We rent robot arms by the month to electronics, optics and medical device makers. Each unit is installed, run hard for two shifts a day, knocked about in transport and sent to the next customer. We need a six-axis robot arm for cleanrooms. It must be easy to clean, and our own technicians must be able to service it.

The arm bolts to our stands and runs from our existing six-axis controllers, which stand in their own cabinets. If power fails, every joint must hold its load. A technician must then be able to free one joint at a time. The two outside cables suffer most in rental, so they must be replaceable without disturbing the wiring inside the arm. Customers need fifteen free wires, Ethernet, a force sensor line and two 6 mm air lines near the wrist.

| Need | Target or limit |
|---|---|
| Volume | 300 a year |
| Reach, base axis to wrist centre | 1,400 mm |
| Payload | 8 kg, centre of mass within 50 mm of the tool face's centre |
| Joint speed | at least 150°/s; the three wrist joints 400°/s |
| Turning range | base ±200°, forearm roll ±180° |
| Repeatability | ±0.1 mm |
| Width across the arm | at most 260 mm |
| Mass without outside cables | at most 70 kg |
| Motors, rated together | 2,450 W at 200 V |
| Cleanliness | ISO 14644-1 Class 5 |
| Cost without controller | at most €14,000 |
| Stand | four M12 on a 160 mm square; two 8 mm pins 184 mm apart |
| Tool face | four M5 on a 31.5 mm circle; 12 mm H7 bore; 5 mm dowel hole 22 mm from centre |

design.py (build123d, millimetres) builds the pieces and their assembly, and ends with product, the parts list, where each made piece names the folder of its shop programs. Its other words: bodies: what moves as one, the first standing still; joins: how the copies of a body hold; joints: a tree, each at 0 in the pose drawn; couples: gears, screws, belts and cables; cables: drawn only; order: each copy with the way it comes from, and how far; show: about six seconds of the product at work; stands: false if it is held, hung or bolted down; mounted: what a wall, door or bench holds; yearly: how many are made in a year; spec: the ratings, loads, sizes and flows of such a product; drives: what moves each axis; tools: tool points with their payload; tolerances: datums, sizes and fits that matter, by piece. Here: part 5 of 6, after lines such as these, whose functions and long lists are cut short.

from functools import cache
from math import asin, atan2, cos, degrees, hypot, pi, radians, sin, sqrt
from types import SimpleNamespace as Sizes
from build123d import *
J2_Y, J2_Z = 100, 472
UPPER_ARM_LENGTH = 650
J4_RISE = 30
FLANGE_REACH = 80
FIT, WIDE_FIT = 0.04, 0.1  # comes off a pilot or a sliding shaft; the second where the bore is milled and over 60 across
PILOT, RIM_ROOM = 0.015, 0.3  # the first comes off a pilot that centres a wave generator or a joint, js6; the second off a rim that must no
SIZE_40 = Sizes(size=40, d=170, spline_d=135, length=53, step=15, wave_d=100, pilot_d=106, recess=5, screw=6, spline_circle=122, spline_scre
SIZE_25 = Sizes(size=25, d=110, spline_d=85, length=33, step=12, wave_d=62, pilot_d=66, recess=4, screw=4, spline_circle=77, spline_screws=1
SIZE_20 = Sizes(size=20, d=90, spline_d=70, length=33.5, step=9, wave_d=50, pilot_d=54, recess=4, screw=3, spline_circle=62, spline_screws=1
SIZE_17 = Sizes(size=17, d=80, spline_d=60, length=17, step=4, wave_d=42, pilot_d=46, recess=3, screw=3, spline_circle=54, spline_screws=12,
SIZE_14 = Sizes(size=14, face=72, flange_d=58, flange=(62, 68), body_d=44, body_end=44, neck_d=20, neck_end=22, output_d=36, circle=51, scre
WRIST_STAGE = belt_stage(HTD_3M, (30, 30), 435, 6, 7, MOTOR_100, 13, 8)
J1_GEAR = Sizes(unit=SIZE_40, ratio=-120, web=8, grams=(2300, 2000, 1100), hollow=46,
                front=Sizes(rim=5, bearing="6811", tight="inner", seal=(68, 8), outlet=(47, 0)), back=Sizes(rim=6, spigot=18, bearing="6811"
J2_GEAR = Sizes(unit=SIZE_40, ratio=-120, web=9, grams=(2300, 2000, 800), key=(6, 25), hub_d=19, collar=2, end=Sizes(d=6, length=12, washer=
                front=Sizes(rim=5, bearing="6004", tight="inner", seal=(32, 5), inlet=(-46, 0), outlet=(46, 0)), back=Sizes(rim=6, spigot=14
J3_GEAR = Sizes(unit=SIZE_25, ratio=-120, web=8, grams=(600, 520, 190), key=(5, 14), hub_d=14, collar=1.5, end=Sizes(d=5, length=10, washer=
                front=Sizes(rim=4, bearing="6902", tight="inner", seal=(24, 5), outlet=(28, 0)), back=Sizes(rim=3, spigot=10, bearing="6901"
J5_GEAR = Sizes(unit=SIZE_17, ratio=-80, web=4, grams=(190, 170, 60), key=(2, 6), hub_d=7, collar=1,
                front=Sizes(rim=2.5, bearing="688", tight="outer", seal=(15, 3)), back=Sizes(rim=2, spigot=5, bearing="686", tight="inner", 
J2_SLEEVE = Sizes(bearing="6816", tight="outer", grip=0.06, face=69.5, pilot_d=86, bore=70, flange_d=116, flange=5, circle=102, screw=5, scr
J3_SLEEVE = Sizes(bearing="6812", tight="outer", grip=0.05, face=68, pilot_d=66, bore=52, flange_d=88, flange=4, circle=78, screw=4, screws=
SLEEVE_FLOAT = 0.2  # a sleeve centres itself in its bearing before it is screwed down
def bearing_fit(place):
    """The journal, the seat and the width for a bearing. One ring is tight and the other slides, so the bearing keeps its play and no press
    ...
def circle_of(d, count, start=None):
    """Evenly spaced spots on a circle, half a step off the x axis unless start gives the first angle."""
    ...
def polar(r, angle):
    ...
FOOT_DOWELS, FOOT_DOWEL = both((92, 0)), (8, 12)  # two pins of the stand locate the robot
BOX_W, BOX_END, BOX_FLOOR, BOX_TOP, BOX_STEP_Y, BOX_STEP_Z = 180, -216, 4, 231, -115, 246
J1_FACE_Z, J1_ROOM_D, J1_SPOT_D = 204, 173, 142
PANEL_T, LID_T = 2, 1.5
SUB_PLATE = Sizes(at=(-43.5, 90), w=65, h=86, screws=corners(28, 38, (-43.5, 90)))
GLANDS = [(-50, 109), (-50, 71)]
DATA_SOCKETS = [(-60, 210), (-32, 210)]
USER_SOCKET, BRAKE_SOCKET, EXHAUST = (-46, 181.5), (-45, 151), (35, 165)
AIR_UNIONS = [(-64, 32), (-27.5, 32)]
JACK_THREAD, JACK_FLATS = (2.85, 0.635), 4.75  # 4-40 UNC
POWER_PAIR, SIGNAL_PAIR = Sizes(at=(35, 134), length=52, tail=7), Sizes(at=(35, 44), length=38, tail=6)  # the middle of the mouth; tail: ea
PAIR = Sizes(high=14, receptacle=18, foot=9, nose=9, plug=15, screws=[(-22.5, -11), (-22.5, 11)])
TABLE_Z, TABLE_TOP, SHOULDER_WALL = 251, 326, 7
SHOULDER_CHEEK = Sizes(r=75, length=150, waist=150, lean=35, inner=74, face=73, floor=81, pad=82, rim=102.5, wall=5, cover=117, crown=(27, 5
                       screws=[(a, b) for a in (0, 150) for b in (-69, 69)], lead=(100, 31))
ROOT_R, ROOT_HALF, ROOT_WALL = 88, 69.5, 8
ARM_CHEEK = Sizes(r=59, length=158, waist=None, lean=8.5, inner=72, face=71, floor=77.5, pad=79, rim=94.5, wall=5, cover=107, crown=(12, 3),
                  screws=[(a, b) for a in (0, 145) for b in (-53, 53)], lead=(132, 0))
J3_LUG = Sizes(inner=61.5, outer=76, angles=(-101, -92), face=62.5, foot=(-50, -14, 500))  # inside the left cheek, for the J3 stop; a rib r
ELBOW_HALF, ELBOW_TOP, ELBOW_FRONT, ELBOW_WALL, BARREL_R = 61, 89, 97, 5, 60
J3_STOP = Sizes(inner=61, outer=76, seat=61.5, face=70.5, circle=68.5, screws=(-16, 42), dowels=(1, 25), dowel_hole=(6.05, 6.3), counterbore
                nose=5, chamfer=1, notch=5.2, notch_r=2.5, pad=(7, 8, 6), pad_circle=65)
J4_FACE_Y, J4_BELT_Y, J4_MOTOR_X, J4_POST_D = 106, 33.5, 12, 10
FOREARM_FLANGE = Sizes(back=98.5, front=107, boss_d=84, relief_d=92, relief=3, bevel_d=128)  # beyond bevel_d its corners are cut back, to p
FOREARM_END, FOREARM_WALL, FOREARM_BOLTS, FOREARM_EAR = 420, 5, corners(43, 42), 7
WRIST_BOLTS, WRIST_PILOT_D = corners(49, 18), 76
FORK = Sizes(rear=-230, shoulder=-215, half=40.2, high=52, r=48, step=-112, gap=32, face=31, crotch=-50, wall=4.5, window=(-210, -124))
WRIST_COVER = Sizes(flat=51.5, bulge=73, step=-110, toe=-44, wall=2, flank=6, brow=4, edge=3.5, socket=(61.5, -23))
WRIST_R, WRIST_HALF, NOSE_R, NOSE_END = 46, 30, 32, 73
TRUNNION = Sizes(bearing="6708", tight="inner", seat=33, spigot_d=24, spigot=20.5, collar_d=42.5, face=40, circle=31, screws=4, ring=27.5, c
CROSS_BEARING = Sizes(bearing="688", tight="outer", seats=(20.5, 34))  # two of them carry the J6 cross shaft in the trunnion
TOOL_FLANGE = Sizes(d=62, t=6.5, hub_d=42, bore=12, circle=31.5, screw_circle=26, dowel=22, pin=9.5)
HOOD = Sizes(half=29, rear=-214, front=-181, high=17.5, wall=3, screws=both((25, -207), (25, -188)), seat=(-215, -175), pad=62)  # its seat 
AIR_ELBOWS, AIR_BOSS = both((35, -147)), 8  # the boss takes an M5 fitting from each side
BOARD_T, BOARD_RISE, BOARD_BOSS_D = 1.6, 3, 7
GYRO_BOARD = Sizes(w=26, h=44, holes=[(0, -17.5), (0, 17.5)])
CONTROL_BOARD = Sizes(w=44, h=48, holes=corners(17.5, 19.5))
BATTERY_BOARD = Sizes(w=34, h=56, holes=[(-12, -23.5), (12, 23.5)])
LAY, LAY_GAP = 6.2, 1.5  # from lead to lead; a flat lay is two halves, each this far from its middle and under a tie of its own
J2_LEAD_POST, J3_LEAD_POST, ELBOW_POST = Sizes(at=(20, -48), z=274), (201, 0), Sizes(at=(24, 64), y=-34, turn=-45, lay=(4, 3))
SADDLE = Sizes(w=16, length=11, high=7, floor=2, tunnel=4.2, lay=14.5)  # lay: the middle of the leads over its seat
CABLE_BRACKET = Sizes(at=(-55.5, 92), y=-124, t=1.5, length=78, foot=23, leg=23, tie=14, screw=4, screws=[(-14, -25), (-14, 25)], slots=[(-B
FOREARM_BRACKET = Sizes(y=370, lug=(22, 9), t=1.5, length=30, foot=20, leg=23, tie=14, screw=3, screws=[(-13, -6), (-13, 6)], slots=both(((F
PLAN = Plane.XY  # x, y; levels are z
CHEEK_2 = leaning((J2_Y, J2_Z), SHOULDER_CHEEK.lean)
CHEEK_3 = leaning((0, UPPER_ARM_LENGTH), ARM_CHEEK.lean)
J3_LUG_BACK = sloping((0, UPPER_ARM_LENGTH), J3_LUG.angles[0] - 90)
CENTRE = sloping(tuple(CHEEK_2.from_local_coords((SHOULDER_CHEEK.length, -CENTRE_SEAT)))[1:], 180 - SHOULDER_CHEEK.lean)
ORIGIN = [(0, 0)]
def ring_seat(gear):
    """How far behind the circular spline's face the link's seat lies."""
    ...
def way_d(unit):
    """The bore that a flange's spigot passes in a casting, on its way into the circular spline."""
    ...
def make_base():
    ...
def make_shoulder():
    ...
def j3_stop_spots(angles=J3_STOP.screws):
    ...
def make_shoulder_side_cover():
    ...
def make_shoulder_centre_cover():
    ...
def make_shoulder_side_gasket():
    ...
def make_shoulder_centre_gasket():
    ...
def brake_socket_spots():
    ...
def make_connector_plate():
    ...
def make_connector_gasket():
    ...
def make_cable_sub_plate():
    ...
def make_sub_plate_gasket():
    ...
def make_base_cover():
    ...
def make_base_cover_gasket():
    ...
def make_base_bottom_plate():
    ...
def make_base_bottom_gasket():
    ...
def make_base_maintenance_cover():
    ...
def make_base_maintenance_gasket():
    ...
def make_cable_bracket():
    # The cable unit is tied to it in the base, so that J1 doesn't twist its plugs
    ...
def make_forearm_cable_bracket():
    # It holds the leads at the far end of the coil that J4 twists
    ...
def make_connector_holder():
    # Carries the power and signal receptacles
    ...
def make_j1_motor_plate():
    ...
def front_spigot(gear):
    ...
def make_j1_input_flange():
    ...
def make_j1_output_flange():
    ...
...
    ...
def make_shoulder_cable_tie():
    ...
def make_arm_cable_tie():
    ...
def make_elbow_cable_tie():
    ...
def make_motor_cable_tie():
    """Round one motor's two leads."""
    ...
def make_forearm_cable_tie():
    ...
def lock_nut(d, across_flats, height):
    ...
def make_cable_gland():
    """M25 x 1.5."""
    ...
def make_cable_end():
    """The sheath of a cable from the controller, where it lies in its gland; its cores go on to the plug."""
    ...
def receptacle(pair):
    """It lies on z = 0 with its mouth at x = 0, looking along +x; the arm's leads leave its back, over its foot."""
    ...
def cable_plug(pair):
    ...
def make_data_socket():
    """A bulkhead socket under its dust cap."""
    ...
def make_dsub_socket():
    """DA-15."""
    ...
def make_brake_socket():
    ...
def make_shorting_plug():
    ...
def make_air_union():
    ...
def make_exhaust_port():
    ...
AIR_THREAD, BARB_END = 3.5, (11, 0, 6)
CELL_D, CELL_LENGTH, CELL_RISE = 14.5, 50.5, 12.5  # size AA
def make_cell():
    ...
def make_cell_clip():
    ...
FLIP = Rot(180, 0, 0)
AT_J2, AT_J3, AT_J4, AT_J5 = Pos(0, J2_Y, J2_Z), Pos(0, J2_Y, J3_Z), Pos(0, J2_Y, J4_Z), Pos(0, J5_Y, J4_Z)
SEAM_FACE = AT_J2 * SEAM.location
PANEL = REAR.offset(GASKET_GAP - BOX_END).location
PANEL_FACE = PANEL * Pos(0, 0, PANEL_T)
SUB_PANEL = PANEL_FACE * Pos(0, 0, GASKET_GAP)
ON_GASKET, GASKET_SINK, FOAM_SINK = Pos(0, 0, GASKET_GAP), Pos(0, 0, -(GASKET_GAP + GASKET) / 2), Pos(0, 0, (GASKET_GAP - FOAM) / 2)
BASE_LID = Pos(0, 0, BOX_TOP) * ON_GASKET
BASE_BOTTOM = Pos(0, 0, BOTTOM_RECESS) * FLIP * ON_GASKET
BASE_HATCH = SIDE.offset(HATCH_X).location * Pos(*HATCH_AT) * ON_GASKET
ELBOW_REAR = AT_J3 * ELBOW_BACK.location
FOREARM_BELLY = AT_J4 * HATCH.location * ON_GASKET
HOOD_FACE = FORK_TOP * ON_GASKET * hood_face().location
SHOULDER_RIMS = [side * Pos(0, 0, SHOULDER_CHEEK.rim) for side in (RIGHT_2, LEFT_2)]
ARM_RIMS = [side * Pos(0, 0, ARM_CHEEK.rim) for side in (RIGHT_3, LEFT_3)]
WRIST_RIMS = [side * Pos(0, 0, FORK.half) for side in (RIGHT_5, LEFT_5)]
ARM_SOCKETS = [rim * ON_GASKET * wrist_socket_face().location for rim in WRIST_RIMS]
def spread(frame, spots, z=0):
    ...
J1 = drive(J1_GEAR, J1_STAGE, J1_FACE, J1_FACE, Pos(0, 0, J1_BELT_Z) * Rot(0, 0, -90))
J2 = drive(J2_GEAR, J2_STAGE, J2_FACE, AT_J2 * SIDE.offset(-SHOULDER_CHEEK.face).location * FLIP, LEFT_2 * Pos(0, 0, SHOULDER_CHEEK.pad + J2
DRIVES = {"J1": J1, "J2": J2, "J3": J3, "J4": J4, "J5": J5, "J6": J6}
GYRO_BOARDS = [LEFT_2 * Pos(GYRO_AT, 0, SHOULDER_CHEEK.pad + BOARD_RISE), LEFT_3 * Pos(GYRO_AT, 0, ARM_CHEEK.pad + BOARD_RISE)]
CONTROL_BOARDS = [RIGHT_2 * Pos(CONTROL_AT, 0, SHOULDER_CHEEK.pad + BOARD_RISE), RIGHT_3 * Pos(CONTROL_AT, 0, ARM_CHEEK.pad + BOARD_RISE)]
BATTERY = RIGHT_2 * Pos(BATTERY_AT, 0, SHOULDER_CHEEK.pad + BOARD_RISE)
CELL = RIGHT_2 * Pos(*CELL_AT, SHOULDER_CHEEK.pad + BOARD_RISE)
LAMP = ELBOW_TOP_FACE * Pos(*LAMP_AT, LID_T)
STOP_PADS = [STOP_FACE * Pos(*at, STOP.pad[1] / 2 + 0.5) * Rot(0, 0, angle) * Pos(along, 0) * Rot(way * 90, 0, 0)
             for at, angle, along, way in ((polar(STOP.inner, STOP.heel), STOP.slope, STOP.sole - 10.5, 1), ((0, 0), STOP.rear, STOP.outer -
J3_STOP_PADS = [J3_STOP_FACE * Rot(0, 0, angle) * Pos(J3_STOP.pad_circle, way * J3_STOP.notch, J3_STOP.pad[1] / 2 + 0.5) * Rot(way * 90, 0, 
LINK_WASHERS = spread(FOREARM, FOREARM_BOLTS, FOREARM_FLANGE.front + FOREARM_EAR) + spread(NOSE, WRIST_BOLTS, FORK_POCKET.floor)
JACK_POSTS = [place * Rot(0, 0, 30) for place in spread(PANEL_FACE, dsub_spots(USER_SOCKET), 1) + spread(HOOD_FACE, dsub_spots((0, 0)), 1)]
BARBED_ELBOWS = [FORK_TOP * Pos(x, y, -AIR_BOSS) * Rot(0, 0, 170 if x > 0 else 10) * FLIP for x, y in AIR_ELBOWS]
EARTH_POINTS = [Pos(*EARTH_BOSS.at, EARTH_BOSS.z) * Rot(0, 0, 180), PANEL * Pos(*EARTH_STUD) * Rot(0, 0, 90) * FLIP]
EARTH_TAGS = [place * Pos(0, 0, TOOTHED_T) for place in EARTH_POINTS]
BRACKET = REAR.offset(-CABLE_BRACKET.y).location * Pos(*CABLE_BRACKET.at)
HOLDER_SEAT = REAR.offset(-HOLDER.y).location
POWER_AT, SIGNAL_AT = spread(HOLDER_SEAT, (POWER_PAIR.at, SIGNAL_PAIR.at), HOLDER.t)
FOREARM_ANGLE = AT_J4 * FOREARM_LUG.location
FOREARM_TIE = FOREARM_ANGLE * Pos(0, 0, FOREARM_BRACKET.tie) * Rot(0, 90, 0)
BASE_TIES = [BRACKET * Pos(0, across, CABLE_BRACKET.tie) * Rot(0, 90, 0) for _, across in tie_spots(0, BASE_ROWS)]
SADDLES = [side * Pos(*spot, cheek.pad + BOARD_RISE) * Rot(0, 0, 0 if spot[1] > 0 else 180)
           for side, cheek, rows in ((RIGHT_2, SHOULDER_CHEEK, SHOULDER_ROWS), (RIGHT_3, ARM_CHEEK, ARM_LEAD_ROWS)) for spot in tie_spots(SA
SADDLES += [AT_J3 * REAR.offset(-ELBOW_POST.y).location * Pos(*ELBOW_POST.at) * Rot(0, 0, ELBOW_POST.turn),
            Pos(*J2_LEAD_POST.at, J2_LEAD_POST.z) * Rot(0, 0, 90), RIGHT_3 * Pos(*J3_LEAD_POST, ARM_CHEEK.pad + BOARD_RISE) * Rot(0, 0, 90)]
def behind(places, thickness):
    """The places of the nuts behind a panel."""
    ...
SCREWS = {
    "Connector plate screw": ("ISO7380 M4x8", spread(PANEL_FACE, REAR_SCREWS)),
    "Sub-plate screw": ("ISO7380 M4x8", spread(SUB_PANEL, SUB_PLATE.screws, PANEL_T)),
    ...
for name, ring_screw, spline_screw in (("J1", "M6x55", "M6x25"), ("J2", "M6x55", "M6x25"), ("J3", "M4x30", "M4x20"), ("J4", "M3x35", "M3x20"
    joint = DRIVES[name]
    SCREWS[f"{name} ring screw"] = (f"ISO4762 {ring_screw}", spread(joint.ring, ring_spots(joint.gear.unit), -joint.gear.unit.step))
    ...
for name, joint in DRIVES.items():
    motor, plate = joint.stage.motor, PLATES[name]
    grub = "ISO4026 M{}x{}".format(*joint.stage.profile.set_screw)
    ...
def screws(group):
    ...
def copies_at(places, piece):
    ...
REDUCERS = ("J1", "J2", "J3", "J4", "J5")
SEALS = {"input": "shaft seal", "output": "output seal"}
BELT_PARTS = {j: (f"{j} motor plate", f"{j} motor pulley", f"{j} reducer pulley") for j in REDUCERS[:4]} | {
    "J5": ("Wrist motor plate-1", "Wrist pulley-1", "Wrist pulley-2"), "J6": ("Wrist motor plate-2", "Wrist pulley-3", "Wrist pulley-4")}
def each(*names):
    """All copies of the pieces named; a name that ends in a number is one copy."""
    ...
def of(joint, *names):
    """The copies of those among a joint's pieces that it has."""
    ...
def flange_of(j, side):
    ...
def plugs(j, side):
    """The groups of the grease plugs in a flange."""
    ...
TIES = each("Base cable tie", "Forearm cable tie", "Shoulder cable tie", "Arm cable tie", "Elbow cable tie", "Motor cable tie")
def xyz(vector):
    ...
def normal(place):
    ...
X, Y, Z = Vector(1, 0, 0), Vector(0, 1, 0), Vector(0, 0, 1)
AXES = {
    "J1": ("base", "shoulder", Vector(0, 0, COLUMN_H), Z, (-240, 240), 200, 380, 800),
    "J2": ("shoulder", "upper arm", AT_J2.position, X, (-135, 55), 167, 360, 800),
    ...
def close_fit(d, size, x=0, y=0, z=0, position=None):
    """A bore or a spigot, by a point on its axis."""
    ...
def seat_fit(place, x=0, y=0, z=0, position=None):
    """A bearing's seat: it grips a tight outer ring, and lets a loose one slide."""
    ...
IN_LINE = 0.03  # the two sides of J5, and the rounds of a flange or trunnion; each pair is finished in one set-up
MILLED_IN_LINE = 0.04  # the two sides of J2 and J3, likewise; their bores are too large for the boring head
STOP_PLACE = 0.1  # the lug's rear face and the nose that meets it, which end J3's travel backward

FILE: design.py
FITS = {
    "Base": [close_fit(way_d(SIZE_40), "H8", z=J1_FACE_Z - 4), *[close_fit(FOOT_DOWEL[0], "H7", *spot, 4) for spot in FOOT_DOWELS]],
    "Shoulder": [close_fit(SIZE_40.d, "H7", z=TABLE_Z + 4), close_fit(way_d(SIZE_40), "H8", -SHOULDER_CHEEK.face - 4, J2_Y, J2_Z),
                 close_fit(J2_SLEEVE.pilot_d, "H8", SHOULDER_CHEEK.inner + 4, J2_Y, J2_Z)],
    "Upper arm root": [close_fit(SIZE_40.d, "H7", 4 - ROOT_HALF), seat_fit(J2_SLEEVE, ROOT_HALF - 4, position=MILLED_IN_LINE)],
    "Upper arm": [close_fit(way_d(SIZE_25), "H8", -ARM_CHEEK.face - 4, z=UPPER_ARM_LENGTH), close_fit(J3_SLEEVE.pilot_d, "H8", ARM_CHEEK.inner + 4, z=UPPER_ARM_LENGTH),
                  {"at": xyz(J3_LUG_BACK.from_local_coords((-J3_LUG.face - 4, -J3_STOP.circle))), "place": STOP_PLACE}],
    "Elbow": [close_fit(SIZE_25.d, "H7", 4 - J3_SLEEVE.face), seat_fit(J3_SLEEVE, J3_SLEEVE.face - 4, position=MILLED_IN_LINE), close_fit(SIZE_20.d, "H7", y=ELBOW_FRONT - 4, z=J4_RISE),
              *[close_fit(6, "H7", 4 - J3_STOP.seat, *spot, IN_LINE) for spot in j3_stop_spots(J3_STOP.dowels)]],
    "J3 stop block": [close_fit(J3_STOP.dowel_hole[0], "H8", *spot, J3_STOP.face - J3_STOP.seat - 3, IN_LINE) for spot in j3_stop_spots(J3_STOP.dowels)]
                     + [{"at": xyz((*polar(J3_STOP.outer - J3_STOP.nose / 2, J3_STOP.ends[1]), 4)), "place": STOP_PLACE}],
    "Forearm flange": [close_fit(SIZE_20.pilot_d, "H7", z=J4_FACE_Y + 3), close_fit(FOREARM_FLANGE.boss_d - WIDE_FIT, "h7", z=FOREARM_FLANGE.front + 2)],
    "Forearm": [close_fit(FOREARM_FLANGE.boss_d, "H7", y=FOREARM_FLANGE.front + 3), close_fit(WRIST_PILOT_D, "H7", y=FOREARM_END - 2)],
    "Wrist fork": [close_fit(WRIST_PILOT_D - WIDE_FIT, "h7", y=FORK.rear - 1), close_fit(SIZE_17.pilot_d, "H7", -FORK.face - 2), seat_fit(TRUNNION, FORK.half - 4, position=IN_LINE)],
    "Wrist housing": [close_fit(SIZE_17.d, "H7", 4 - WRIST_HALF), close_fit(TRUNNION.spigot_d, "H7", WRIST_HALF - 4, position=IN_LINE), close_fit(SIZE_14.body_d, "H7", y=SIZE_14.flange[0] - 4)],
    "Tool flange": [close_fit(TOOL_FLANGE.bore, "H7", z=FLANGE_REACH - 3), close_fit(TOOL_FLANGE.d, "h8", z=FLANGE_REACH - 3), close_fit(5, "H7", TOOL_FLANGE.dowel, z=FLANGE_REACH - 2)],
    **{f"{j} support sleeve": [close_fit(sleeve.pilot_d - SLEEVE_FLOAT, "h8", z=-4), close_fit(bearing_fit(sleeve)[0], "js6", z=sleeve.face - cheek.pad - 4)]
       for j, sleeve, cheek in (("J2", J2_SLEEVE, SHOULDER_CHEEK), ("J3", J3_SLEEVE, ARM_CHEEK))},
    "Wrist trunnion": [close_fit(TRUNNION.spigot_d - PILOT, "js6", z=TRUNNION.spigot + 3), close_fit(bearing_fit(TRUNNION)[0], "js6", z=TRUNNION.seat + 3, position=IN_LINE),
                       *[close_fit(bearing_fit(CROSS_BEARING)[1], "JS6", z=seat + 2, position=IN_LINE) for seat in CROSS_BEARING.seats]],
    **{f"{j} {end} pulley": [close_fit(pulley_bore(DRIVES[j].stage, k), "H7")] for j in REDUCERS[:4] for k, end in enumerate(("motor", "reducer"))},
    "Wrist pulley": [close_fit(WRIST_STAGE.bore, "H7")],
}
# Datums: the face that seats on the reducer or its housing, then the bore or pilot beside it.
DATUMS = {"Upper arm root": [[ring_seat(J2_GEAR) - SHOULDER_CHEEK.face, SIZE_40.ring_circle / 2, 0], [4 - ROOT_HALF, SIZE_40.d / 2, 0]],
          "Elbow": [[ring_seat(J3_GEAR) - ARM_CHEEK.face, SIZE_25.ring_circle / 2, 0], [4 - J3_SLEEVE.face, SIZE_25.d / 2, 0]],
          "J3 stop block": [[*polar(J3_STOP.circle, sum(J3_STOP.dowels) / 2), J3_STOP.face - J3_STOP.seat]],
          "Wrist fork": [[-FORK.face, SIZE_17.spline_d / 2, 0], [-FORK.face - 2, SIZE_17.pilot_d / 2, 0]],
          "Wrist housing": [[ring_seat(J5_GEAR) - FORK.face, SIZE_17.ring_circle / 2, 0], [4 - WRIST_HALF, SIZE_17.d / 2, 0]],
          "Wrist trunnion": [[TRUNNION.circle / 2, 0, WRIST_HALF], [(TRUNNION.spigot_d - PILOT) / 2, 0, TRUNNION.spigot + 3]]}
for j in REDUCERS:
    gear = DRIVES[j].gear
    front, back = ("output", "input") if j == "J4" else ("input", "output")
    for side, flange, pilot_d, screws_d, spigot in ((front, gear.front, gear.unit.pilot_d - PILOT, gear.unit.spline_circle, front_spigot(gear)),
                                                    (back, gear.back, gear.unit.spline_d - PILOT, gear.unit.ring_circle, gear.back.spigot)):
        FITS[f"{j} {side} flange"] = [close_fit(pilot_d, "js6", z=-0.5), seat_fit(flange, z=2 - spigot, position=IN_LINE / 2)]
        DATUMS[f"{j} {side} flange"] = [[screws_d / 2, 0, 0], [pilot_d / 2, 0, -0.5]]
tolerances = {name: {"general": "ISO 2768-mK", "features": features, **({"datums": DATUMS[name]} if name in DATUMS else {})} for name, features in FITS.items()}


# ================================================================ order of assembly
def put(copies, way, travel=60):
    """One step; way is a direction, or a place whose z is that direction."""
    return {"put": copies if isinstance(copies, list) else each(copies), "from": xyz(normal(way) if isinstance(way, Location) else way), "travel": travel}


def unit_from(name, way, travel, *steps):
    """What is built on the bench and then goes in as one."""
    return [{"group": name, "steps": list(steps)}, put([f"@{name}"], way, travel)]


def fasten(group, only=None):
    """A group's screws, one step for each direction that they go in."""
    name, places = SCREWS[group]
    ways = {}
    for k, place in enumerate(places):
        if only is None or k in only:
            ways.setdefault(tuple(xyz(normal(place))), []).append(f"{group}-{k + 1}")
    return [put(copies, way, int(name.split("x")[1]) + (30 if "ISO4026" in name else 2)) for way, copies in ways.items()]


def from_the_sides(name, places, lift):
    """The first so many bolts or washers, in pockets that are open to the left and right."""
    return [{"put": [f"{name}-{k + 1}" for k, place in enumerate(places) if side * place.position.X > 0], "path": [xyz(normal(places[0]) * lift), xyz(X * side * 60)]} for side in (1, -1)]


def rings(name, k=1):
    return [f"{name} bearing outer ring-{k}", f"{name} bearing inner ring-{k}"]


def stretched(name):
    """An O-ring goes over its spigot into the groove."""
    return {"put": each(name), "in_place": "opened"}


def flange_unit(j, side):
    """The steps that build a bearing flange: its seals, shim and plugs, and the bearing if that is tight in it."""
    flange = flange_of(j, side)
    out = normal(DRIVES[j].front if flange is DRIVES[j].gear.front else DRIVES[j].back)
    steps = [{"put": of(j, f"{side} flange")}, *[put([seal], -out if hasattr(flange, "sleeve") else out, 25) for seal in of(j, SEALS[side])]]
    steps += [put([shim], -out, 25) for shim in of(j, f"{side} side shim")] + [put(rings(f"{j} {side} side"), -out, 25)] * (flange.tight == "outer")
    steps += [stretched(f"{j} {side} O-ring") if flange is DRIVES[j].gear.front else put(of(j, f"{side} O-ring"), -out, 25)]
    steps += [put(of(j, "cable sleeve"), out, 125)] if hasattr(flange, "sleeve") else []
    return steps + [step for plug in plugs(j, side) for step in fasten(plug)]


def fit_flange(j, side, way, travel):
    return unit_from(f"{j} {side} flange unit", way, travel, *flange_unit(j, side))


def fit_reducer(j):
    """The rear flange and the greased reducer go into their link's bore, and the outer ring is screwed down. A hollow shaft has both its bearings pressed on first."""
    (rear, front), face = ("input", "output") if j == "J4" else ("output", "input"), normal(DRIVES[j].face)
    reducer = of(j, "circular spline", "flexspline")
    steps = [put(reducer, face, 130)]
    if hasattr(DRIVES[j].gear, "hollow"):
        steps = unit_from(f"{j} reducer unit", face, 130, {"put": reducer + of(j, "wave generator")}, put(rings(f"{j} {rear} side"), -face, 70), put(rings(f"{j} {front} side"), face, 60))
    return [*fit_flange(j, rear, face, 130), *steps, *fasten(f"{j} ring screw")]


def fit_input(j):
    """Shaft, wave generator, bearings, input flange and pulley are built up on the bench, where press and key reach them, and go in from the outside of the link that carries the motor."""
    out = normal(DRIVES[j].face)
    steps = [{"put": of(j, "input shaft")}, put(of(j, "key"), Plane(DRIVES[j].shaft).x_dir, 15), put(of(j, "wave generator"), -out, 55), put(rings(f"{j} output side"), -out, 20)]
    if hasattr(DRIVES[j].gear, "end"):
        steps += [put(of(j, "shaft end washer"), -out, 10), *fasten(f"{j} shaft end screw")]
    steps += [put(rings(f"{j} input side"), out, 55)] * (DRIVES[j].gear.front.tight == "inner")
    steps += [*fit_flange(j, "input", out, 60), put(BELT_PARTS[j][2], out, 30), *fasten(f"{j} driven pulley set screw")]
    return [*unit_from(f"{j} input unit", out, 110, *steps), *fasten(f"{j} spline screw")]


def fit_pulley(j, way, travel):
    """It is pushed up to its shaft's shoulder, and its set screws are drawn up through the maintenance opening or the open side."""
    return unit_from(f"{j} pulley unit", way, travel, {"put": each(BELT_PARTS[j][2])}, *fasten(f"{j} driven pulley set screw"))


def fit_motor(j, *path):
    """The motor with its plate and pulley; then the belt is laid on, the plate is pulled along its slots and clamped."""
    (plate, pulley, _), up = BELT_PARTS[j], DRIVES[j].motor
    steps = [{"put": of(j, "motor stator", "motor rotor", "brake", "encoder")}, put(plate, up, 40), *fasten(f"{j} motor screw"), put(pulley, up, 40), *fasten(f"{j} motor pulley set screw")]
    return [{"group": f"{j} motor unit", "steps": steps}, {"put": [f"@{j} motor unit"], "path": [xyz(move) for move in path]},
            {"put": of(j, "timing belt"), "in_place": "threaded"},  # it is laid slack over both pulleys
            *fasten(f"{j} plate screw")]


def close(name, places, group):
    """Gasket, cover and screws."""
    return [put([f"{name} {part}-{k + 1}"], place, 50) for k, place in enumerate(places) for part in ("gasket", "cover")] + fasten(group)


def seal(gasket, plate, way, group):
    """A steel plate on its gasket."""
    return [put(gasket, way, 15), put(plate, way, 15), *fasten(group)]


def earth(k, way):
    return [put(f"Earth {part}-{k}", way, 12) for part in ("washer", "terminal")]


def with_nut(fitting, nut, place):
    return [put(fitting, place, 25), put(nut, -normal(place), 25)]


UP_CHEEK_2, UP_CHEEK_3 = -CHEEK_2.x_dir, -CHEEK_3.x_dir
order = [
    {"put": each("Base")},
    {"put": each("Cable bracket"), "path": [xyz(Y * -45), xyz(X * 10), xyz(Y * -90)]}, *fasten("Bracket screw"),
    *unit_from("shoulder unit", Z, 150, {"put": each("Shoulder")}, *fit_reducer("J1")),
    *fit_flange("J1", "input", -Z, 230), *fasten("J1 spline screw"), *fit_pulley("J1", -Z, 200),
    *fit_motor("J1", Z * 8, Y * -150),
    *unit_from("holder unit", -Y, 50, {"put": each("Connector holder")}, put(each("Power receptacle", "Signal receptacle"), -Y, 10), *fasten("Receptacle screw")), *fasten("Holder screw"),
    *unit_from("root unit", UP_CHEEK_2, 200, {"put": each("Upper arm root")}, *fit_reducer("J2"), put(rings("J2 support"), X, 30), put("Dowel", SEAM_FACE, 20)),
    *fit_input("J2"),
    put("J2 support sleeve", X), *fasten("J2 sleeve screw"),
    *fit_motor("J2", X * -190),
    put("Upper arm", SEAM_FACE, 30), *from_the_sides("Upper arm washer", SCREWS["Upper arm bolt"][1], 5), *from_the_sides("Upper arm bolt", SCREWS["Upper arm bolt"][1], 32),
    *unit_from("stop unit", -X, 60, {"put": each("J2 stop block")}, *[put(f"J2 stop pad-{k + 1}", place, 15) for k, place in enumerate(STOP_PADS)]), *fasten("Stop bolt"),
    *unit_from("elbow unit", UP_CHEEK_3, 170, {"put": each("Elbow")}, *fit_reducer("J3"), put(rings("J3 support"), X, 30), *fit_reducer("J4"), put("J4 reducer pulley", -Y, 130), *fasten("J4 pulley clamp screw"),
               *fit_motor("J4", Y * -150), put("J3 stop dowel", -X, 20),
               *unit_from("J3 stop unit", -X, 20, {"put": each("J3 stop block")}, *[put(f"J3 stop pad-{k + 1}", place, 15) for k, place in enumerate(J3_STOP_PADS)]), *fasten("J3 stop bolt")),
    *fit_input("J3"),
    put("J3 support sleeve", X), *fasten("J3 sleeve screw"),
    *fit_motor("J3", X * -165),
    *unit_from("forearm flange unit", Y, 30, {"put": each("Forearm flange")}, put("Clocking pin-1", Y, 12)), *fit_flange("J4", "output", Y, 115), *fasten("J4 spline screw"),
    *unit_from("forearm unit", Y, 30, {"put": each("Forearm")}, put("Clocking pin-2", Y, 12)),
    *from_the_sides("Link washer", LINK_WASHERS[:4], 5), *from_the_sides("Forearm bolt", SCREWS["Forearm bolt"][1], 18),
    put(each("Gyro board-1", "Gyro board-2"), -X), put(each("Control board-1", "Control board-2", "Battery board", "Cell clip"), X), *fasten("Shoulder board screw"), *fasten("Arm board screw"),
    {"put": each("Encoder backup cell"), "path": [xyz(UP_CHEEK_2 * 32), xyz(X * 40)]},
    *[put(f"Cable saddle-{k}", place, 120) for k, place in enumerate(SADDLES, 1)], *fasten("Saddle screw"),
    put("Forearm cable bracket", Y, 60), *fasten("Forearm bracket screw"),
    {"put": TIES, "in_place": "tied"},  # once the cable unit is threaded through the joints, with J3 at +70, the middle of its range
    put("Wrist fork", Y, 20), put(each("Link washer")[4:], Y, 12), *fasten("Wrist fork bolt"),
    *unit_from("wrist unit", Y, 120, {"put": each("Wrist housing")},
               *unit_from("J6 reducer unit", Y, 80, {"put": of("J6", "circular spline", "flexspline", "wave generator")}, stretched("J6 reducer O-ring"),
                          put("Mitre gear shim-2", -Y, 25), put("Mitre gear-2", -Y, 25), *fasten("Mitre gear set screw", [2, 3])),
               *fasten("J6 ring screw"), *unit_from("tool flange unit", Y, 15, {"put": each("Tool flange")}, put("Flange pin", -Y, 10)), *fasten("Tool flange screw"),
               put("Chamber O-ring", -X, 40), *fit_reducer("J5"), *fasten("Grease plug screw")),
    *fit_input("J5"),
    *unit_from("trunnion unit", X, 60, {"put": each("Wrist trunnion")}, put(rings("J5 support"), -X, 25), put(rings("Cross shaft", 1), -X, 20), put(rings("Cross shaft", 2), X, 20), put("J6 cross shaft", X, 45),
               stretched("Trunnion O-ring"), put("Mitre gear shim-1", -X, 25), put("Mitre gear-1", -X, 25), *fasten("Mitre gear set screw", [0, 1])),
    *fasten("Trunnion screw"), *fit_pulley("J6", X, 20),
    *[{"put": [f"Barbed elbow-{k}"], "path": [xyz(Z * -5), xyz(X * x)]} for k, (x, _) in enumerate(AIR_ELBOWS, 1)],
    *fit_motor("J5", X * -130), *fit_motor("J6", X * 130),
    *earth(1, Z), *fasten("Earth screw"),
    put("Hood gasket", Z, 15),
    *unit_from("hood unit", Z, 20, {"put": each("Connector hood")}, put("User socket-2", HOOD_FACE, 15), put(each("Jack post")[2:], HOOD_FACE, 15),
               {"put": each("Jack post nut")[2:], "path": [xyz(normal(HOOD_FACE) * -4), xyz(Plane(HOOD_FACE).y_dir * 20)]}), *fasten("Hood screw"),
    put("Air elbow", Z, 15),
    *[step for k, (rim, socket) in enumerate(zip(WRIST_RIMS, ARM_SOCKETS), 1) for step in (
        put(f"Wrist side gasket-{k}", rim, 50), *unit_from(f"wrist cover unit {k}", rim, 50, {"put": [f"Wrist side cover-{k}"]}, *with_nut(f"Forearm socket-{k}", f"Panel nut-{k}", socket)))],
    *fasten("Wrist side cover screw"),
    *seal("Forearm maintenance gasket", "Forearm maintenance cover", FOREARM_BELLY, "Forearm maintenance screw"),
    put("Elbow maintenance gasket", Z, 15),
    *unit_from("lamp unit", Z, 30, {"put": each("Elbow maintenance cover")}, *with_nut("Lamp", "Panel nut-3", LAMP)), *fasten("Elbow maintenance screw"),
    *close("Elbow", [ELBOW_REAR], "Elbow cover screw"),
    *close("Arm side", ARM_RIMS, "Arm side cover screw"),
    *close("Shoulder side", SHOULDER_RIMS, "Shoulder side cover screw"),
    *close("Shoulder centre", [CENTRE.location], "Centre cover screw"),
    # Each cable from the controller comes threaded through its gland, with its plug loaded behind it, and is changed with the sub-plate.
    {"put": each("Power plug", "Signal plug"), "path": [xyz(X * (PAIR.nose + 2)), xyz(Y * -50)]},
    put("Connector plate gasket", -Y, 15),
    *unit_from("connector plate unit", -Y, 30, {"put": each("Connector plate")},
               put("Clinch nut", Y, 10), put("Earth stud", -Y, 15), *earth(2, Y), put("Earth nut", Y, 12),
               *with_nut(each("Data socket", "Air union", "Exhaust port"), each("Bulkhead nut", "Exhaust nut"), PANEL),
               put(each("User socket-1", "Release socket"), PANEL, 20), *with_nut(each("Jack post")[:2], each("Jack post nut")[:2], PANEL), *fasten("Brake socket screw"), put("Socket nut", Y, 10),
               put("Cable sub-plate gasket", PANEL, 10),
               *unit_from("gland unit", PANEL, 20, {"put": each("Cable sub-plate")}, *with_nut("Cable gland", "Gland nut", PANEL),
                          put(each("Power cable end", "Signal cable end"), PANEL)), *fasten("Sub-plate screw")),
    *fasten("Connector plate screw"), put("Shorting plug", PANEL, 20),
    *seal("Base cover gasket", "Base cover", Z, "Base cover screw"),
    *seal("Base maintenance gasket", "Base maintenance cover", X, "Base maintenance screw"),
    *seal("Base bottom gasket", "Base bottom plate", -Z, "Bottom plate screw"),
]


# ================================================================ the cable unit
# Its leads, the longest first: diameter and finish. The trunk carries the first so many of them.
AIR, POWER, SIGNAL, EARTH = "blue plastic", "black rubber", "grey plastic", "green plastic"
LEADS = {"user wires": (6, SIGNAL), "left air": (6, AIR), "J5 encoder": (4, SIGNAL), "Ethernet": (5, SIGNAL), "J6 encoder": (4, SIGNAL), "right air": (6, AIR), "force sensor": (4, SIGNAL),
         "J5 power": (4.5, POWER), "J6 power": (4.5, POWER), "J4 power": (4.5, POWER), "J4 encoder": (4, SIGNAL), "lamp": (2.5, POWER), "J3 power": (6, POWER), "J3 encoder": (4, SIGNAL),
         "arm sensor bus": (3, SIGNAL), "J2 power": (6, POWER), "J2 encoder": (4, SIGNAL), "shoulder sensor bus": (3, SIGNAL), "backup": (2.5, "red plastic")}
ROUND = ORIGIN + circle_of(2 * LAY, 6, 0) + circle_of(2 * sqrt(3) * LAY, 6) + circle_of(4 * LAY, 6, 0)
TIGHT = ORIGIN + circle_of(14, 8, 0)  # in the J4 sleeve
FLAT_LAY = [(((k // 4 + 0.5) * LAY + LAY_GAP) * (-1) ** (k // 2), LAY / 2 * (-1) ** k) for k in range(len(LEADS))]
ELBOW_LAY = sorted([((u + 0.5 - ELBOW_POST.lay[0] / 2) * LAY, (v + 0.5 - ELBOW_POST.lay[1] / 2) * LAY) for u in range(ELBOW_POST.lay[0]) for v in range(ELBOW_POST.lay[1])],
                   key=lambda spot: round(hypot(*spot), 1))  # the thick leads lie inside
# The leads are torsion rated, and each joint has a free run between two ties that takes its twist at 360 degrees a metre or less.
# J1, tied at 0, has a slack turn low in the base column, from which the trunk rises into its sleeve, as points and directions about J1
BASE_LOOP = [((-38, -70, 88), (0, 1, -0.2)), ((-60, 0, 70), (0, 1, -0.3)), ((0, 60, 48), X), ((60, 0, 45), -Y), ((20, -55, 45), (-1, 0, 0.1)), ((-15, -25, 75), (0.1, 0.9, 1))]
# J3, tied in the middle of its range, has a slack loop over the J4 motor, as points and directions about J3; J4 has its sleeve and a loose coil in the forearm.
ELBOW_LOOP = [((31, -5, 4), (-0.8, -0.5, 0.2)), ((15, -32, 7), (-0.2, -0.9, 0)), ((-7, -75, 8), (-1, -0.4, 0.2)), ((-33, -76, 25), (-0.8, 0.5, 1)), ((-28, -52, 64), (1, 0.4, 0.8))]
ELBOW_EXIT = [((39, -26, 32), (-0.3, 1, -0.5)), ((31, -13, 29), (-1, 0.9, -0.1)), ((8, 1, 30), (-0.9, 1, 0.1))]
COIL = Sizes(radii=(6, 17, 23, 23, 23, 23, 23, 17, 6), step=25)  # a quarter turn apart


def stop_at(body, plane, point, way):
    """A cable's point and direction, given in a plane's own coordinates."""
    plane = plane if isinstance(plane, Plane) else Plane(plane)
    at = plane.from_local_coords(point)
    return [body, xyz(at), xyz((plane.from_local_coords(Vector(point) + Vector(way)) - at).normalized())]


def station(body, plane, point, way, across, lay):
    """The stops of all leads where the trunk passes a point; across is the wide way of its lay."""
    up = Vector(way).normalized().cross(across)
    return [stop_at(body, plane, Vector(point) + Vector(across) * u + up * v, way) for u, v in lay]


def free_run(body, plane, stops, across, lay):
    """The stations of a loop; the lay is carried from one to the next without twist."""
    stations = []
    for point, way in stops:
        way = Vector(way).normalized()
        across = (across - way * across.dot(way)).normalized()
        stations.append(station(body, plane, point, way, across, lay))
    return stations


def coil_stops():
    """About the J4 axis; the coil opens out of the sleeve and closes again before its tie."""
    radii, start = (0, *COIL.radii, 0), FOREARM_BRACKET.y + FOREARM_BRACKET.tie - (len(COIL.radii) + 1.2) * COIL.step
    stops = []
    for k, (before, r, after) in enumerate(zip(radii, radii[1:], radii[2:]), 1):
        (x, z), along, out = polar(1, 90 * k), r * pi / 2, (after - before) / 2
        stops.append(((r * x, start + k * COIL.step, r * z), (out * x - along * z, COIL.step, out * z + along * x)))
    return stops


IN_ARM_CHEEK = AT_J2 * CHEEK_3.location
OVER_SHOULDER, OVER_ARM = (cheek.pad + BOARD_RISE + SADDLE.lay for cheek in (SHOULDER_CHEEK, ARM_CHEEK))
TRUNK = [
    station("base", BRACKET, (LAY + 0.2, 0, CABLE_BRACKET.leg), -Z, Y, FLAT_LAY),
    station("base", BRACKET, (LAY + 0.2, 0, 4), -Z, Y, FLAT_LAY),
    *free_run("base", PLAN, BASE_LOOP, Z, ROUND),
    station("base", PLAN, (0, 0, 150), Z, -Y, ROUND),
    station("shoulder", PLAN, (0, 0, 262), Z, -Y, ROUND),
]
TO_SHOULDER = len(TRUNK)
TRUNK += [
    station("shoulder", CHEEK_2, (198, 0, 48), (-0.3, 0, 1), -Y, FLAT_LAY),
    station("shoulder", CHEEK_2, (190, 0, 76), Z, -Y, FLAT_LAY),
    station("shoulder", CHEEK_2, (162, 0, OVER_SHOULDER), -X, -Y, FLAT_LAY),
    station("shoulder", CHEEK_2, (29, 0, OVER_SHOULDER), -X, -Y, FLAT_LAY),
    station("shoulder", CHEEK_2, (0, 0, 74), -Z, -Y, FLAT_LAY),
    station("upper arm", SEAM_FACE, (31, 0, -35), Z, -Y, FLAT_LAY),
    station("upper arm", SEAM_FACE, (31, 0, 20), Z, -Y, FLAT_LAY),
    station("upper arm", AT_J2, (15, -20, 270), Z, -Y, FLAT_LAY),
    station("upper arm", IN_ARM_CHEEK, (226, 0, 51), (-1, 0, 0), -Y, FLAT_LAY),
    station("upper arm", IN_ARM_CHEEK, (169, 0, 71), (-1, 0, 1), -Y, FLAT_LAY),
    station("upper arm", IN_ARM_CHEEK, (128, 0, OVER_ARM), -X, -Y, FLAT_LAY),
    station("upper arm", IN_ARM_CHEEK, (28, 0, OVER_ARM), -X, -Y, FLAT_LAY),
    station("upper arm", IN_ARM_CHEEK, (0, 0, 68), -Z, -Y, ROUND),
    *free_run("elbow", AT_J3, ELBOW_LOOP, -Y, ELBOW_LAY),
    station("elbow", SADDLES[4], (0, 0, SADDLE.high + 0.9 + ELBOW_POST.lay[1] * LAY / 2), X, Y, ELBOW_LAY),
]
TO_ELBOW = len(TRUNK)
TRUNK += [
    *free_run("elbow", AT_J3, ELBOW_EXIT, -X, TIGHT),
    station("elbow", AT_J4, (0, 21, 0), Y, -X, TIGHT),
    *free_run("forearm", AT_J4, [((0, 125, 0), Y), *coil_stops(), ((0, FOREARM_BRACKET.y + FOREARM_BRACKET.tie, 0), Y)], -X, TIGHT),
]
TO_WRIST = len(TRUNK)


def from_gland(k, spot):
    """From the power (0) or signal (1) gland."""
    return [stop_at("base", PLAN, (GLANDS[k][0] + spot[0], BOX_END + 3.4, GLANDS[k][1] + spot[1]), Y)]


def at_receptacle(place, along, layer, way=-X):
    """A lead at a receptacle's back, in its lower (-1) or upper (1) layer."""
    return stop_at("base", place, (-PAIR.receptacle, along, PAIR.high / 2 + 1 + 3 * layer), way)


def from_receptacle(name, place, along, layer):
    """Behind the J1 motor, round its corner and on to the lead's place at the bracket."""
    first, z = at_receptacle(place, along, layer), TRUNK[0][list(LEADS).index(name)][1][2]
    _, y, level = first[1]
    return [first, stop_at("base", PLAN, (-20, y, level), -X), stop_at("base", PLAN, (-48, -181, (level + z) / 2), (-1, 1, (z - level) / 12))]


def cable_tail(k, place, pair, side):
    """The cores of a cable from the controller: from the gland to the right, and in a service loop back into the plug."""
    r, way = 3 * pair.tail, 1 if pair.at[1] > GLANDS[k][1] else -1
    x, height = PAIR.plug, PAIR.high / 2 + 2 + side * pair.tail / 2
    out = stop_at("base", PLAN, (GLANDS[k][0] + r + 3, BOX_END + 3.4 + r, GLANDS[k][1] + side * pair.tail / 2), X)
    loop = [((x, -2 * way * r, height), X), ((x + r, -way * r, height), Y * way), ((x, 0, height), -X)]
    return cable(pair.tail, (POWER, SIGNAL)[k], *from_gland(k, (0, side * pair.tail / 2)), out, *[stop_at("base", place, *stop) for stop in loop])


def from_socket(spot, depth, x):
    """From a socket high on the connector plate, down behind it and on under the J1 motor's plate."""
    return [stop_at("base", PLAN, (spot[0], BOX_END + depth, spot[1]), Y), stop_at("base", PLAN, (spot[0], BOX_END + depth + 20, spot[1] - 22), -Z), stop_at("base", PLAN, (x, BOX_END + 24, 140), -Z)]


def to_motor(j, part, way, clear=3):
    """The last stop of a motor's power or encoder lead, beside its socket; way is in the motor's own frame."""
    m, body = DRIVES[j].stage.motor, "forearm" if j == "J6" else AXES[j][0]
    level = -m.stator - (m.brake / 2 - 3 if part == "power" else m.brake + m.encoder / 2)
    return stop_at(body, DRIVES[j].case, (m.frame / 2 + clear, 0, level), way)


def over_saddle(body, k, across, way):
    """One of a motor's two leads under its tie."""
    return stop_at(body, SADDLES[k], (0, across, SADDLE.high + 0.3 + LAY / 2), way)


def to_j2_motor(part, across, x):
    return [over_saddle("shoulder", 5, across, -X), stop_at("shoulder", PLAN, (x, -66, 306), Z), to_motor("J2", part, Y, 4)]


def to_j3_motor(part, across):
    """Out through the window of the right cheek, under a tie and back in. The motor's flying leads are plugged in there, behind the cover."""
    stops = ((182 - across, -23, 71), (0.1, 0.1, 1)), ((182 - across, 20, 71), (-0.5, 0, -1)), ((191 - across, 22, 34 + across), (1, -0.4, -0.8))
    out, *back = (stop_at("upper arm", IN_ARM_CHEEK, *stop) for stop in stops)
    return [out, over_saddle("upper arm", 6, across, X), *back, to_motor("J3", part, (0, 1, 0.5) if part == "power" else (0.1, 1, -0.3), 4)]


def to_air_elbow(side):
    """Under both wrist motors, up in front of them and onto the barb."""
    stops = ((side * 9, -220, -16), (0, 1, -1.1)), ((side * 11, -187, -44.3), Y), ((side * 6, -152, -44.3), Y), ((side * 4, -132, -24), Z), ((side * 4, -136, 17), (0, -0.2, 1))
    return [*[stop_at("forearm", AT_J5, *stop) for stop in stops], stop_at("forearm", BARBED_ELBOWS[side < 0], BARB_END, -X)]


def to_side_socket(side):
    x, z = WRIST_COVER.socket
    stops = ((side * 18, -217, 0), (side * 0.7, 1, 0)), ((side * 55, -172, side), Y), ((side * x, WRIST_COVER.step - 10, side * (z + 1)), (0, 1, -side * 0.4))
    return [stop_at("forearm", AT_J5, *stop) for stop in stops]


def to_wrist_motor(j, side, part):
    (x, z), way = ((4, 19), -Z) if part == "power" else ((12, 14), (-0.45, 0, -1))
    return [stop_at("forearm", AT_J5, (side * x, -222, -side * z), (side * 0.2, 1, 0)), to_motor(j, part, way)]


PLUG = BOARD_T + 2.2  # the middle of a board's plugs
CONTROL_PLUGS, GYRO_PLUG, BATTERY_PLUGS = ((0, -CONTROL_BOARD.h / 2), (0, CONTROL_BOARD.h / 2)), (GYRO_BOARD.w / 2, 0), ((-5, BATTERY_BOARD.h / 2), (4, -BATTERY_BOARD.h / 2), (3.5, BATTERY_BOARD.h / 2))

# Each lead: its way to the trunk, the number of stations that it runs with it, and its way from there.
WAYS = {
    "user wires": (from_socket(USER_SOCKET, 4, -47), TO_WRIST, [stop_at("forearm", AT_J5, (0, -222, 8), (0, 1, 0.6)), stop_at("forearm", AT_J5, (0, -198, 53), (0, 0.15, 1))]),
    "left air": ([stop_at("base", PLAN, (AIR_UNIONS[0][0], BOX_END + 8, AIR_UNIONS[0][1]), Y)], TO_WRIST, to_air_elbow(-1)),
    "right air": ([stop_at("base", PLAN, (AIR_UNIONS[1][0], BOX_END + 8, AIR_UNIONS[1][1]), Y), stop_at("base", PLAN, (-46, -180, 62), (-0.35, 0.4, 1))], TO_WRIST, to_air_elbow(1)),
    "Ethernet": (from_socket(DATA_SOCKETS[0], 7, -60), TO_WRIST, to_side_socket(1)),
    "force sensor": (from_socket(DATA_SOCKETS[1], 7, -45), TO_WRIST, to_side_socket(-1)),
    "J5 power": (from_receptacle("J5 power", POWER_AT, -6, -1), TO_WRIST, to_wrist_motor("J5", 1, "power")),
    "J5 encoder": (from_receptacle("J5 encoder", SIGNAL_AT, 6, 1), TO_WRIST, to_wrist_motor("J5", 1, "encoder")),
    "J6 power": (from_receptacle("J6 power", POWER_AT, 0, -1), TO_WRIST, to_wrist_motor("J6", -1, "power")),
    "J6 encoder": (from_receptacle("J6 encoder", SIGNAL_AT, 6, -1), TO_WRIST, to_wrist_motor("J6", -1, "encoder")),
    "J4 power": (from_receptacle("J4 power", POWER_AT, 0, 1), TO_ELBOW, [stop_at("elbow", AT_J3, (38, -59, 34), (0.4, 0.5, -1)), to_motor("J4", "power", (-1, -1, 0))]),
    "J4 encoder": (from_receptacle("J4 encoder", SIGNAL_AT, 1, 1), TO_ELBOW, [stop_at("elbow", AT_J3, (42, -56, 11), (-0.9, -0.4, -0.3)), to_motor("J4", "encoder", (-0.4, -1, -0.4))]),
    "lamp": (from_receptacle("lamp", POWER_AT, -6, 1), TO_ELBOW, [stop_at("elbow", AT_J3, (42, -24, 40), Y), stop_at("elbow", LAMP, (0, 0, -15), Z)]),
    "J3 power": (from_receptacle("J3 power", POWER_AT, 12, 1), TO_SHOULDER + 8, to_j3_motor("power", -2)),
    "J3 encoder": (from_receptacle("J3 encoder", SIGNAL_AT, 11, 1), TO_SHOULDER + 9, to_j3_motor("encoder", 3)),
    "arm sensor bus": (from_receptacle("arm sensor bus", SIGNAL_AT, -4, 1), TO_SHOULDER + 10, [stop_at("upper arm", CONTROL_BOARDS[1], (22, -38, 8), (-1, -0.3, 0)), stop_at("upper arm", CONTROL_BOARDS[1], (*CONTROL_PLUGS[0], PLUG), Y)]),
    "J2 power": (from_receptacle("J2 power", POWER_AT, -13, 1), TO_SHOULDER, to_j2_motor("power", 2, 18)),
    "J2 encoder": (from_receptacle("J2 encoder", SIGNAL_AT, 16, -1), TO_SHOULDER, to_j2_motor("encoder", -3, 27)),
    "shoulder sensor bus": (from_receptacle("shoulder sensor bus", SIGNAL_AT, 16, 1), TO_SHOULDER + 2, [stop_at("shoulder", CHEEK_2, (150, -38, 97), -X), stop_at("shoulder", CONTROL_BOARDS[0], (14, -40, 7), -X),
                                                      stop_at("shoulder", CONTROL_BOARDS[0], (*CONTROL_PLUGS[0], PLUG), Y)]),
    "backup": (from_receptacle("backup", SIGNAL_AT, -8, 1), TO_SHOULDER + 2, [stop_at("shoulder", BATTERY, (20, -41, 5), -X), stop_at("shoulder", BATTERY, (*BATTERY_PLUGS[1], PLUG), Y)]),
}


def cable(d, finish, *through):
    return {"d": d, "finish": finish, "through": list(through)}


def gyro_lead(k, body, plane, sizes, *loop):
    """From a control board through both cheeks to its gyro board: four cores of 0.05 mm2."""
    return cable(2, SIGNAL, stop_at(body, CONTROL_BOARDS[k], (*CONTROL_PLUGS[1], PLUG), Y), *[stop_at(body, plane, *stop) for stop in loop[:-1]],
                 *[stop_at(body, plane, (*sizes.lead, side * (sizes.floor - 1)), -Z) for side in (1, -1)], stop_at(body, plane, *loop[-1]), stop_at(body, GYRO_BOARDS[k], (*GYRO_PLUG, PLUG), -X))


cables = [cable(*LEADS[name], *WAYS[name][0], *[stops[k] for stops in TRUNK[:WAYS[name][1]]], *WAYS[name][2]) for k, name in enumerate(LEADS)] + [
    *[cable_tail(k, place, pair, side) for k, (place, pair) in enumerate(((POWER_AT, POWER_PAIR), (SIGNAL_AT, SIGNAL_PAIR))) for side in (1, -1)],
    cable(6, POWER, at_receptacle(POWER_AT, -21, -1), stop_at("base", PLAN, (-6, -187, 86), -Z), to_motor("J1", "power", -Z, 4)),
    cable(4, SIGNAL, at_receptacle(SIGNAL_AT, -15, 1), stop_at("base", PLAN, (3, -193, 26), (-0.6, 1, -0.4)), to_motor("J1", "encoder", (-1, -0.5, -0.3))),
    *[cable(4, POWER, stop_at("base", PLAN, (BRAKE_SOCKET[0] + 3 * layer, BOX_END + 7, BRAKE_SOCKET[1]), Y), stop_at("base", PLAN, (BRAKE_SOCKET[0] + 16 + 3 * layer, BOX_END + 22, BRAKE_SOCKET[1] - 3 * layer), X),
            at_receptacle(POWER_AT, 20, layer, X)) for layer in (-1, 1)],  # the six brake lines, to the release socket and back
    cable(3, EARTH, *from_gland(0, (5, 6)), stop_at("base", PLAN, (-25, -197, 140), (0.6, 0, 1)), stop_at("base", EARTH_TAGS[0], TAG_END, -X)),
    cable(3, EARTH, *from_gland(0, (7, -3)), stop_at("base", PLAN, (-49, -184, 137), (0.5, -0.4, 0.9)), stop_at("base", PLAN, (-28, -210, 130), (0.5, -0.6, -1)),
          stop_at("base", EARTH_TAGS[1], TAG_END, -X)),
    gyro_lead(0, "shoulder", CHEEK_2, SHOULDER_CHEEK, ((89, 45, 95), (0.3, 0.2, 1)), ((97, 39, 104), (0.5, -1, 0)), ((112, 14, -90), -Y)),
    gyro_lead(1, "upper arm", IN_ARM_CHEEK, ARM_CHEEK, ((102, 38, 86), X), ((132, 13, 87), -Y), ((120, 0, -87), -X)),
    cable(1.5, "red plastic", stop_at("shoulder", CELL, (-CELL_LENGTH / 2, 0, CELL_RISE), -X), stop_at("shoulder", BATTERY, (BATTERY_PLUGS[0][0] - 0.6, BATTERY_PLUGS[0][1], PLUG), -Y)),
    cable(1.5, POWER, stop_at("shoulder", CELL, (CELL_LENGTH / 2, 0, CELL_RISE), X), stop_at("shoulder", CELL, (CELL_LENGTH / 2, -12, 8), -X),
          stop_at("shoulder", BATTERY, (BATTERY_PLUGS[0][0] + 0.6, BATTERY_PLUGS[0][1], PLUG), -Y)),
]


if __name__ == "__main__":
    assembly = Compound(children=[
        Location() * make_base(),  # Base-1
        PANEL * make_connector_plate(),  # Connector plate-1
        PANEL * GASKET_SINK * make_connector_gasket(),  # Connector plate gasket-1
        SUB_PANEL * make_cable_sub_plate(),  # Cable sub-plate-1
        SUB_PANEL * GASKET_SINK * make_sub_plate_gasket(),  # Cable sub-plate gasket-1
        *copies_at(spread(SUB_PANEL, GLANDS, PANEL_T), make_cable_gland()),  # Cable gland
        SUB_PANEL * Pos(*GLANDS[0], PANEL_T) * make_cable_end(),  # Power cable end-1
        SUB_PANEL * Pos(*GLANDS[1], PANEL_T) * make_cable_end(),  # Signal cable end-1
        HOLDER_SEAT * make_connector_holder(),  # Connector holder-1
        POWER_AT * receptacle(POWER_PAIR),  # Power receptacle-1
        SIGNAL_AT * receptacle(SIGNAL_PAIR),  # Signal receptacle-1
        POWER_AT * cable_plug(POWER_PAIR),  # Power plug-1
        SIGNAL_AT * cable_plug(SIGNAL_PAIR),  # Signal plug-1
        *screws("Holder screw"),  # Holder screw
        *screws("Receptacle screw"),  # Receptacle screw
        *copies_at(behind(spread(SUB_PANEL, GLANDS), 0), lock_nut(25, 30, 5)),  # Gland nut
        *copies_at(spread(PANEL_FACE, DATA_SOCKETS), make_data_socket()),  # Data socket
        *copies_at(spread(PANEL_FACE, AIR_UNIONS), make_air_union()),  # Air union
        *copies_at(behind(spread(PANEL_FACE, DATA_SOCKETS + AIR_UNIONS), PANEL_T), lock_nut(14, 17, 4)),  # Bulkhead nut
        PANEL_FACE * Pos(*EXHAUST) * make_exhaust_port(),  # Exhaust port-1
        PANEL * Pos(*EXHAUST) * FLIP * lock_nut(20, 24, 5),  # Exhaust nut-1
        PANEL_FACE * Pos(*USER_SOCKET) * make_dsub_socket(),  # User socket-1
        PANEL_FACE * Pos(*BRAKE_SOCKET) * make_brake_socket(),  # Release socket-1
        PANEL_FACE * Pos(*BRAKE_SOCKET) * make_shorting_plug(),  # Shorting plug-1
        *copies_at(behind(spread(PANEL_FACE, SUB_PLATE.screws), PANEL_T), make_clinch_nut()),  # Clinch nut
        *copies_at(behind(spread(PANEL_FACE, brake_socket_spots()), PANEL_T), lock_nut(3, 5.5, 2.4)),  # Socket nut
        *copies_at(JACK_POSTS, make_jack_post()),  # Jack post
        *copies_at(behind(JACK_POSTS[:2], 1 + PANEL_T) + behind(JACK_POSTS[2:], 1 + HOOD.wall), lock_nut(JACK_THREAD[0], JACK_FLATS, 1.6)),  # Jack post nut
        EARTH_POINTS[1] * Pos(0, 0, -PANEL_T) * make_clinch_stud(),  # Earth stud-1
        *copies_at(EARTH_POINTS, make_toothed_washer()),  # Earth washer
        *copies_at(EARTH_TAGS, make_ring_terminal()),  # Earth terminal
        EARTH_TAGS[1] * Pos(0, 0, TAG_T) * lock_nut(4, 7, 3.2),  # Earth nut-1
        *screws("Earth screw"),  # Earth screw
        BRACKET * make_cable_bracket(),  # Cable bracket-1
        *screws("Bracket screw"),  # Bracket screw
        *copies_at(SADDLES, make_cable_saddle()),  # Cable saddle
        *screws("Saddle screw"),  # Saddle screw
        *copies_at(BASE_TIES, make_base_cable_tie()),  # Base cable tie
        *copies_at(SADDLES[:2], make_shoulder_cable_tie()),  # Shoulder cable tie
        *copies_at(SADDLES[2:4], make_arm_cable_tie()),  # Arm cable tie
        FOREARM_ANGLE * make_forearm_cable_bracket(),  # Forearm cable bracket-1
        *screws("Forearm bracket screw"),  # Forearm bracket screw
        FOREARM_TIE * make_forearm_cable_tie(),  # Forearm cable tie-1
        SADDLES[4] * make_elbow_cable_tie(),  # Elbow cable tie-1
        *copies_at(SADDLES[5:], make_motor_cable_tie()),  # Motor cable tie
        BASE_LID * make_base_cover(),  # Base cover-1
        BASE_LID * GASKET_SINK * make_base_cover_gasket(),  # Base cover gasket-1
        BASE_BOTTOM * GASKET_SINK * make_base_bottom_gasket(),  # Base bottom gasket-1
        BASE_HATCH * GASKET_SINK * make_base_maintenance_gasket(),  # Base maintenance gasket-1
        BASE_BOTTOM * make_base_bottom_plate(),  # Base bottom plate-1
        BASE_HATCH * make_base_maintenance_cover(),  # Base maintenance cover-1
        *screws("Connector plate screw"),  # Connector plate screw
        *screws("Sub-plate screw"),  # Sub-plate screw
        *screws("Brake socket screw"),  # Brake socket screw
        *screws("Base cover screw"),  # Base cover screw
        *screws("Bottom plate screw"),  # Bottom plate screw
        *screws("Base maintenance screw"),  # Base maintenance screw
        J1.face * circular_spline(J1_GEAR),  # J1 circular spline-1
        J1.ring * flexspline(J1_GEAR),  # J1 flexspline-1
        J1.shaft * make_j1_wave_generator(),  # J1 wave generator-1
        J1.front * make_j1_input_flange(),  # J1 input flange-1
        J1.front_bearing * outer_ring(J1_GEAR.front.bearing),  # J1 input side bearing outer ring-1
        J1.front_bearing * inner_ring(J1_GEAR.front.bearing),  # J1 input side bearing inner ring-1
        J1.front_o_ring * flange_o_ring(J1_GEAR, J1_GEAR.front),  # J1 input O-ring-1
        J1.back * make_j1_output_flange(),  # J1 output flange-1
        J1.back_bearing * outer_ring(J1_GEAR.back.bearing),  # J1 output side bearing outer ring-1
        J1.back_bearing * inner_ring(J1_GEAR.back.bearing),  # J1 output side bearing inner ring-1
        J1.back_bearing * bearing_shim(J1_GEAR),  # J1 output side shim-1
        J1.back_o_ring * flange_o_ring(J1_GEAR, J1_GEAR.back),  # J1 output O-ring-1
        J1.front_seal * lip_seal(J1_GEAR.front),  # J1 shaft seal-1
        J1.back_seal * lip_seal(J1_GEAR.back),  # J1 output seal-1
        *screws("J1 grease plug screw"),  # J1 grease plug screw
        *screws("J1 drain plug screw"),  # J1 drain plug screw
        J1.back * Pos(0, 0, J1_GEAR.back.rim) * make_j1_cable_sleeve(),  # J1 cable sleeve-1
        *screws("J1 ring screw"),  # J1 ring screw
        *screws("J1 spline screw"),  # J1 spline screw
        J1.case * motor_parts(J1.stage.motor.watts).stator,  # J1 motor stator-1
        J1.motor * motor_parts(J1.stage.motor.watts).rotor,  # J1 motor rotor-1
        J1.case * motor_parts(J1.stage.motor.watts).brake,  # J1 brake-1
        J1.case * motor_parts(J1.stage.motor.watts).encoder,  # J1 encoder-1
        J1.motor * make_j1_motor_plate(),  # J1 motor plate-1
        J1.small * make_j1_motor_pulley(),  # J1 motor pulley-1
        J1.large * make_j1_reducer_pulley(),  # J1 reducer pulley-1
        J1.belt * timing_belt(J1.stage),  # J1 timing belt-1
        *screws("J1 motor screw"),  # J1 motor screw
        *screws("J1 plate screw"),  # J1 plate screw
        *screws("J1 motor pulley set screw"),  # J1 motor pulley set screw
        *screws("J1 driven pulley set screw"),  # J1 driven pulley set screw
        Location() * make_shoulder(),  # Shoulder-1
        *copies_at([rim * ON_GASKET for rim in SHOULDER_RIMS], make_shoulder_side_cover()),  # Shoulder side cover
        *copies_at([rim * FOAM_SINK for rim in SHOULDER_RIMS], make_shoulder_side_gasket()),  # Shoulder side gasket
        CENTRE.location * ON_GASKET * make_shoulder_centre_cover(),  # Shoulder centre cover-1
        CENTRE.location * FOAM_SINK * make_shoulder_centre_gasket(),  # Shoulder centre gasket-1
        *copies_at(GYRO_BOARDS, make_gyro_board()),  # Gyro board
        *copies_at(CONTROL_BOARDS, make_control_board()),  # Control board
        BATTERY * make_battery_board(),  # Battery board-1
        CELL * make_cell_clip(),  # Cell clip-1
        CELL * make_cell(),  # Encoder backup cell-1
        *screws("Shoulder side cover screw"),  # Shoulder side cover screw
        *screws("Centre cover screw"),  # Centre cover screw
        *screws("Shoulder board screw"),  # Shoulder board screw
        J2.face * circular_spline(J2_GEAR),  # J2 circular spline-1
        J2.ring * flexspline(J2_GEAR),  # J2 flexspline-1
        J2.shaft * wave_generator(J2_GEAR),  # J2 wave generator-1
        J2.front * make_j2_input_flange(),  # J2 input flange-1
        J2.front_bearing * outer_ring(J2_GEAR.front.bearing),  # J2 input side bearing outer ring-1
        J2.front_bearing * inner_ring(J2_GEAR.front.bearing),  # J2 input side bearing inner ring-1
        J2.front_o_ring * flange_o_ring(J2_GEAR, J2_GEAR.front),  # J2 input O-ring-1
        J2.back * make_j2_output_flange(),  # J2 output flange-1
        J2.back_bearing * outer_ring(J2_GEAR.back.bearing),  # J2 output side bearing outer ring-1
        J2.back_bearing * inner_ring(J2_GEAR.back.bearing),  # J2 output side bearing inner ring-1
        J2.back_bearing * bearing_shim(J2_GEAR),  # J2 output side shim-1
        J2.rear_face * end_washer(J2_GEAR),  # J2 shaft end washer-1
        *screws("J2 shaft end screw"),  # J2 shaft end screw
        J2.back_o_ring * flange_o_ring(J2_GEAR, J2_GEAR.back),  # J2 output O-ring-1
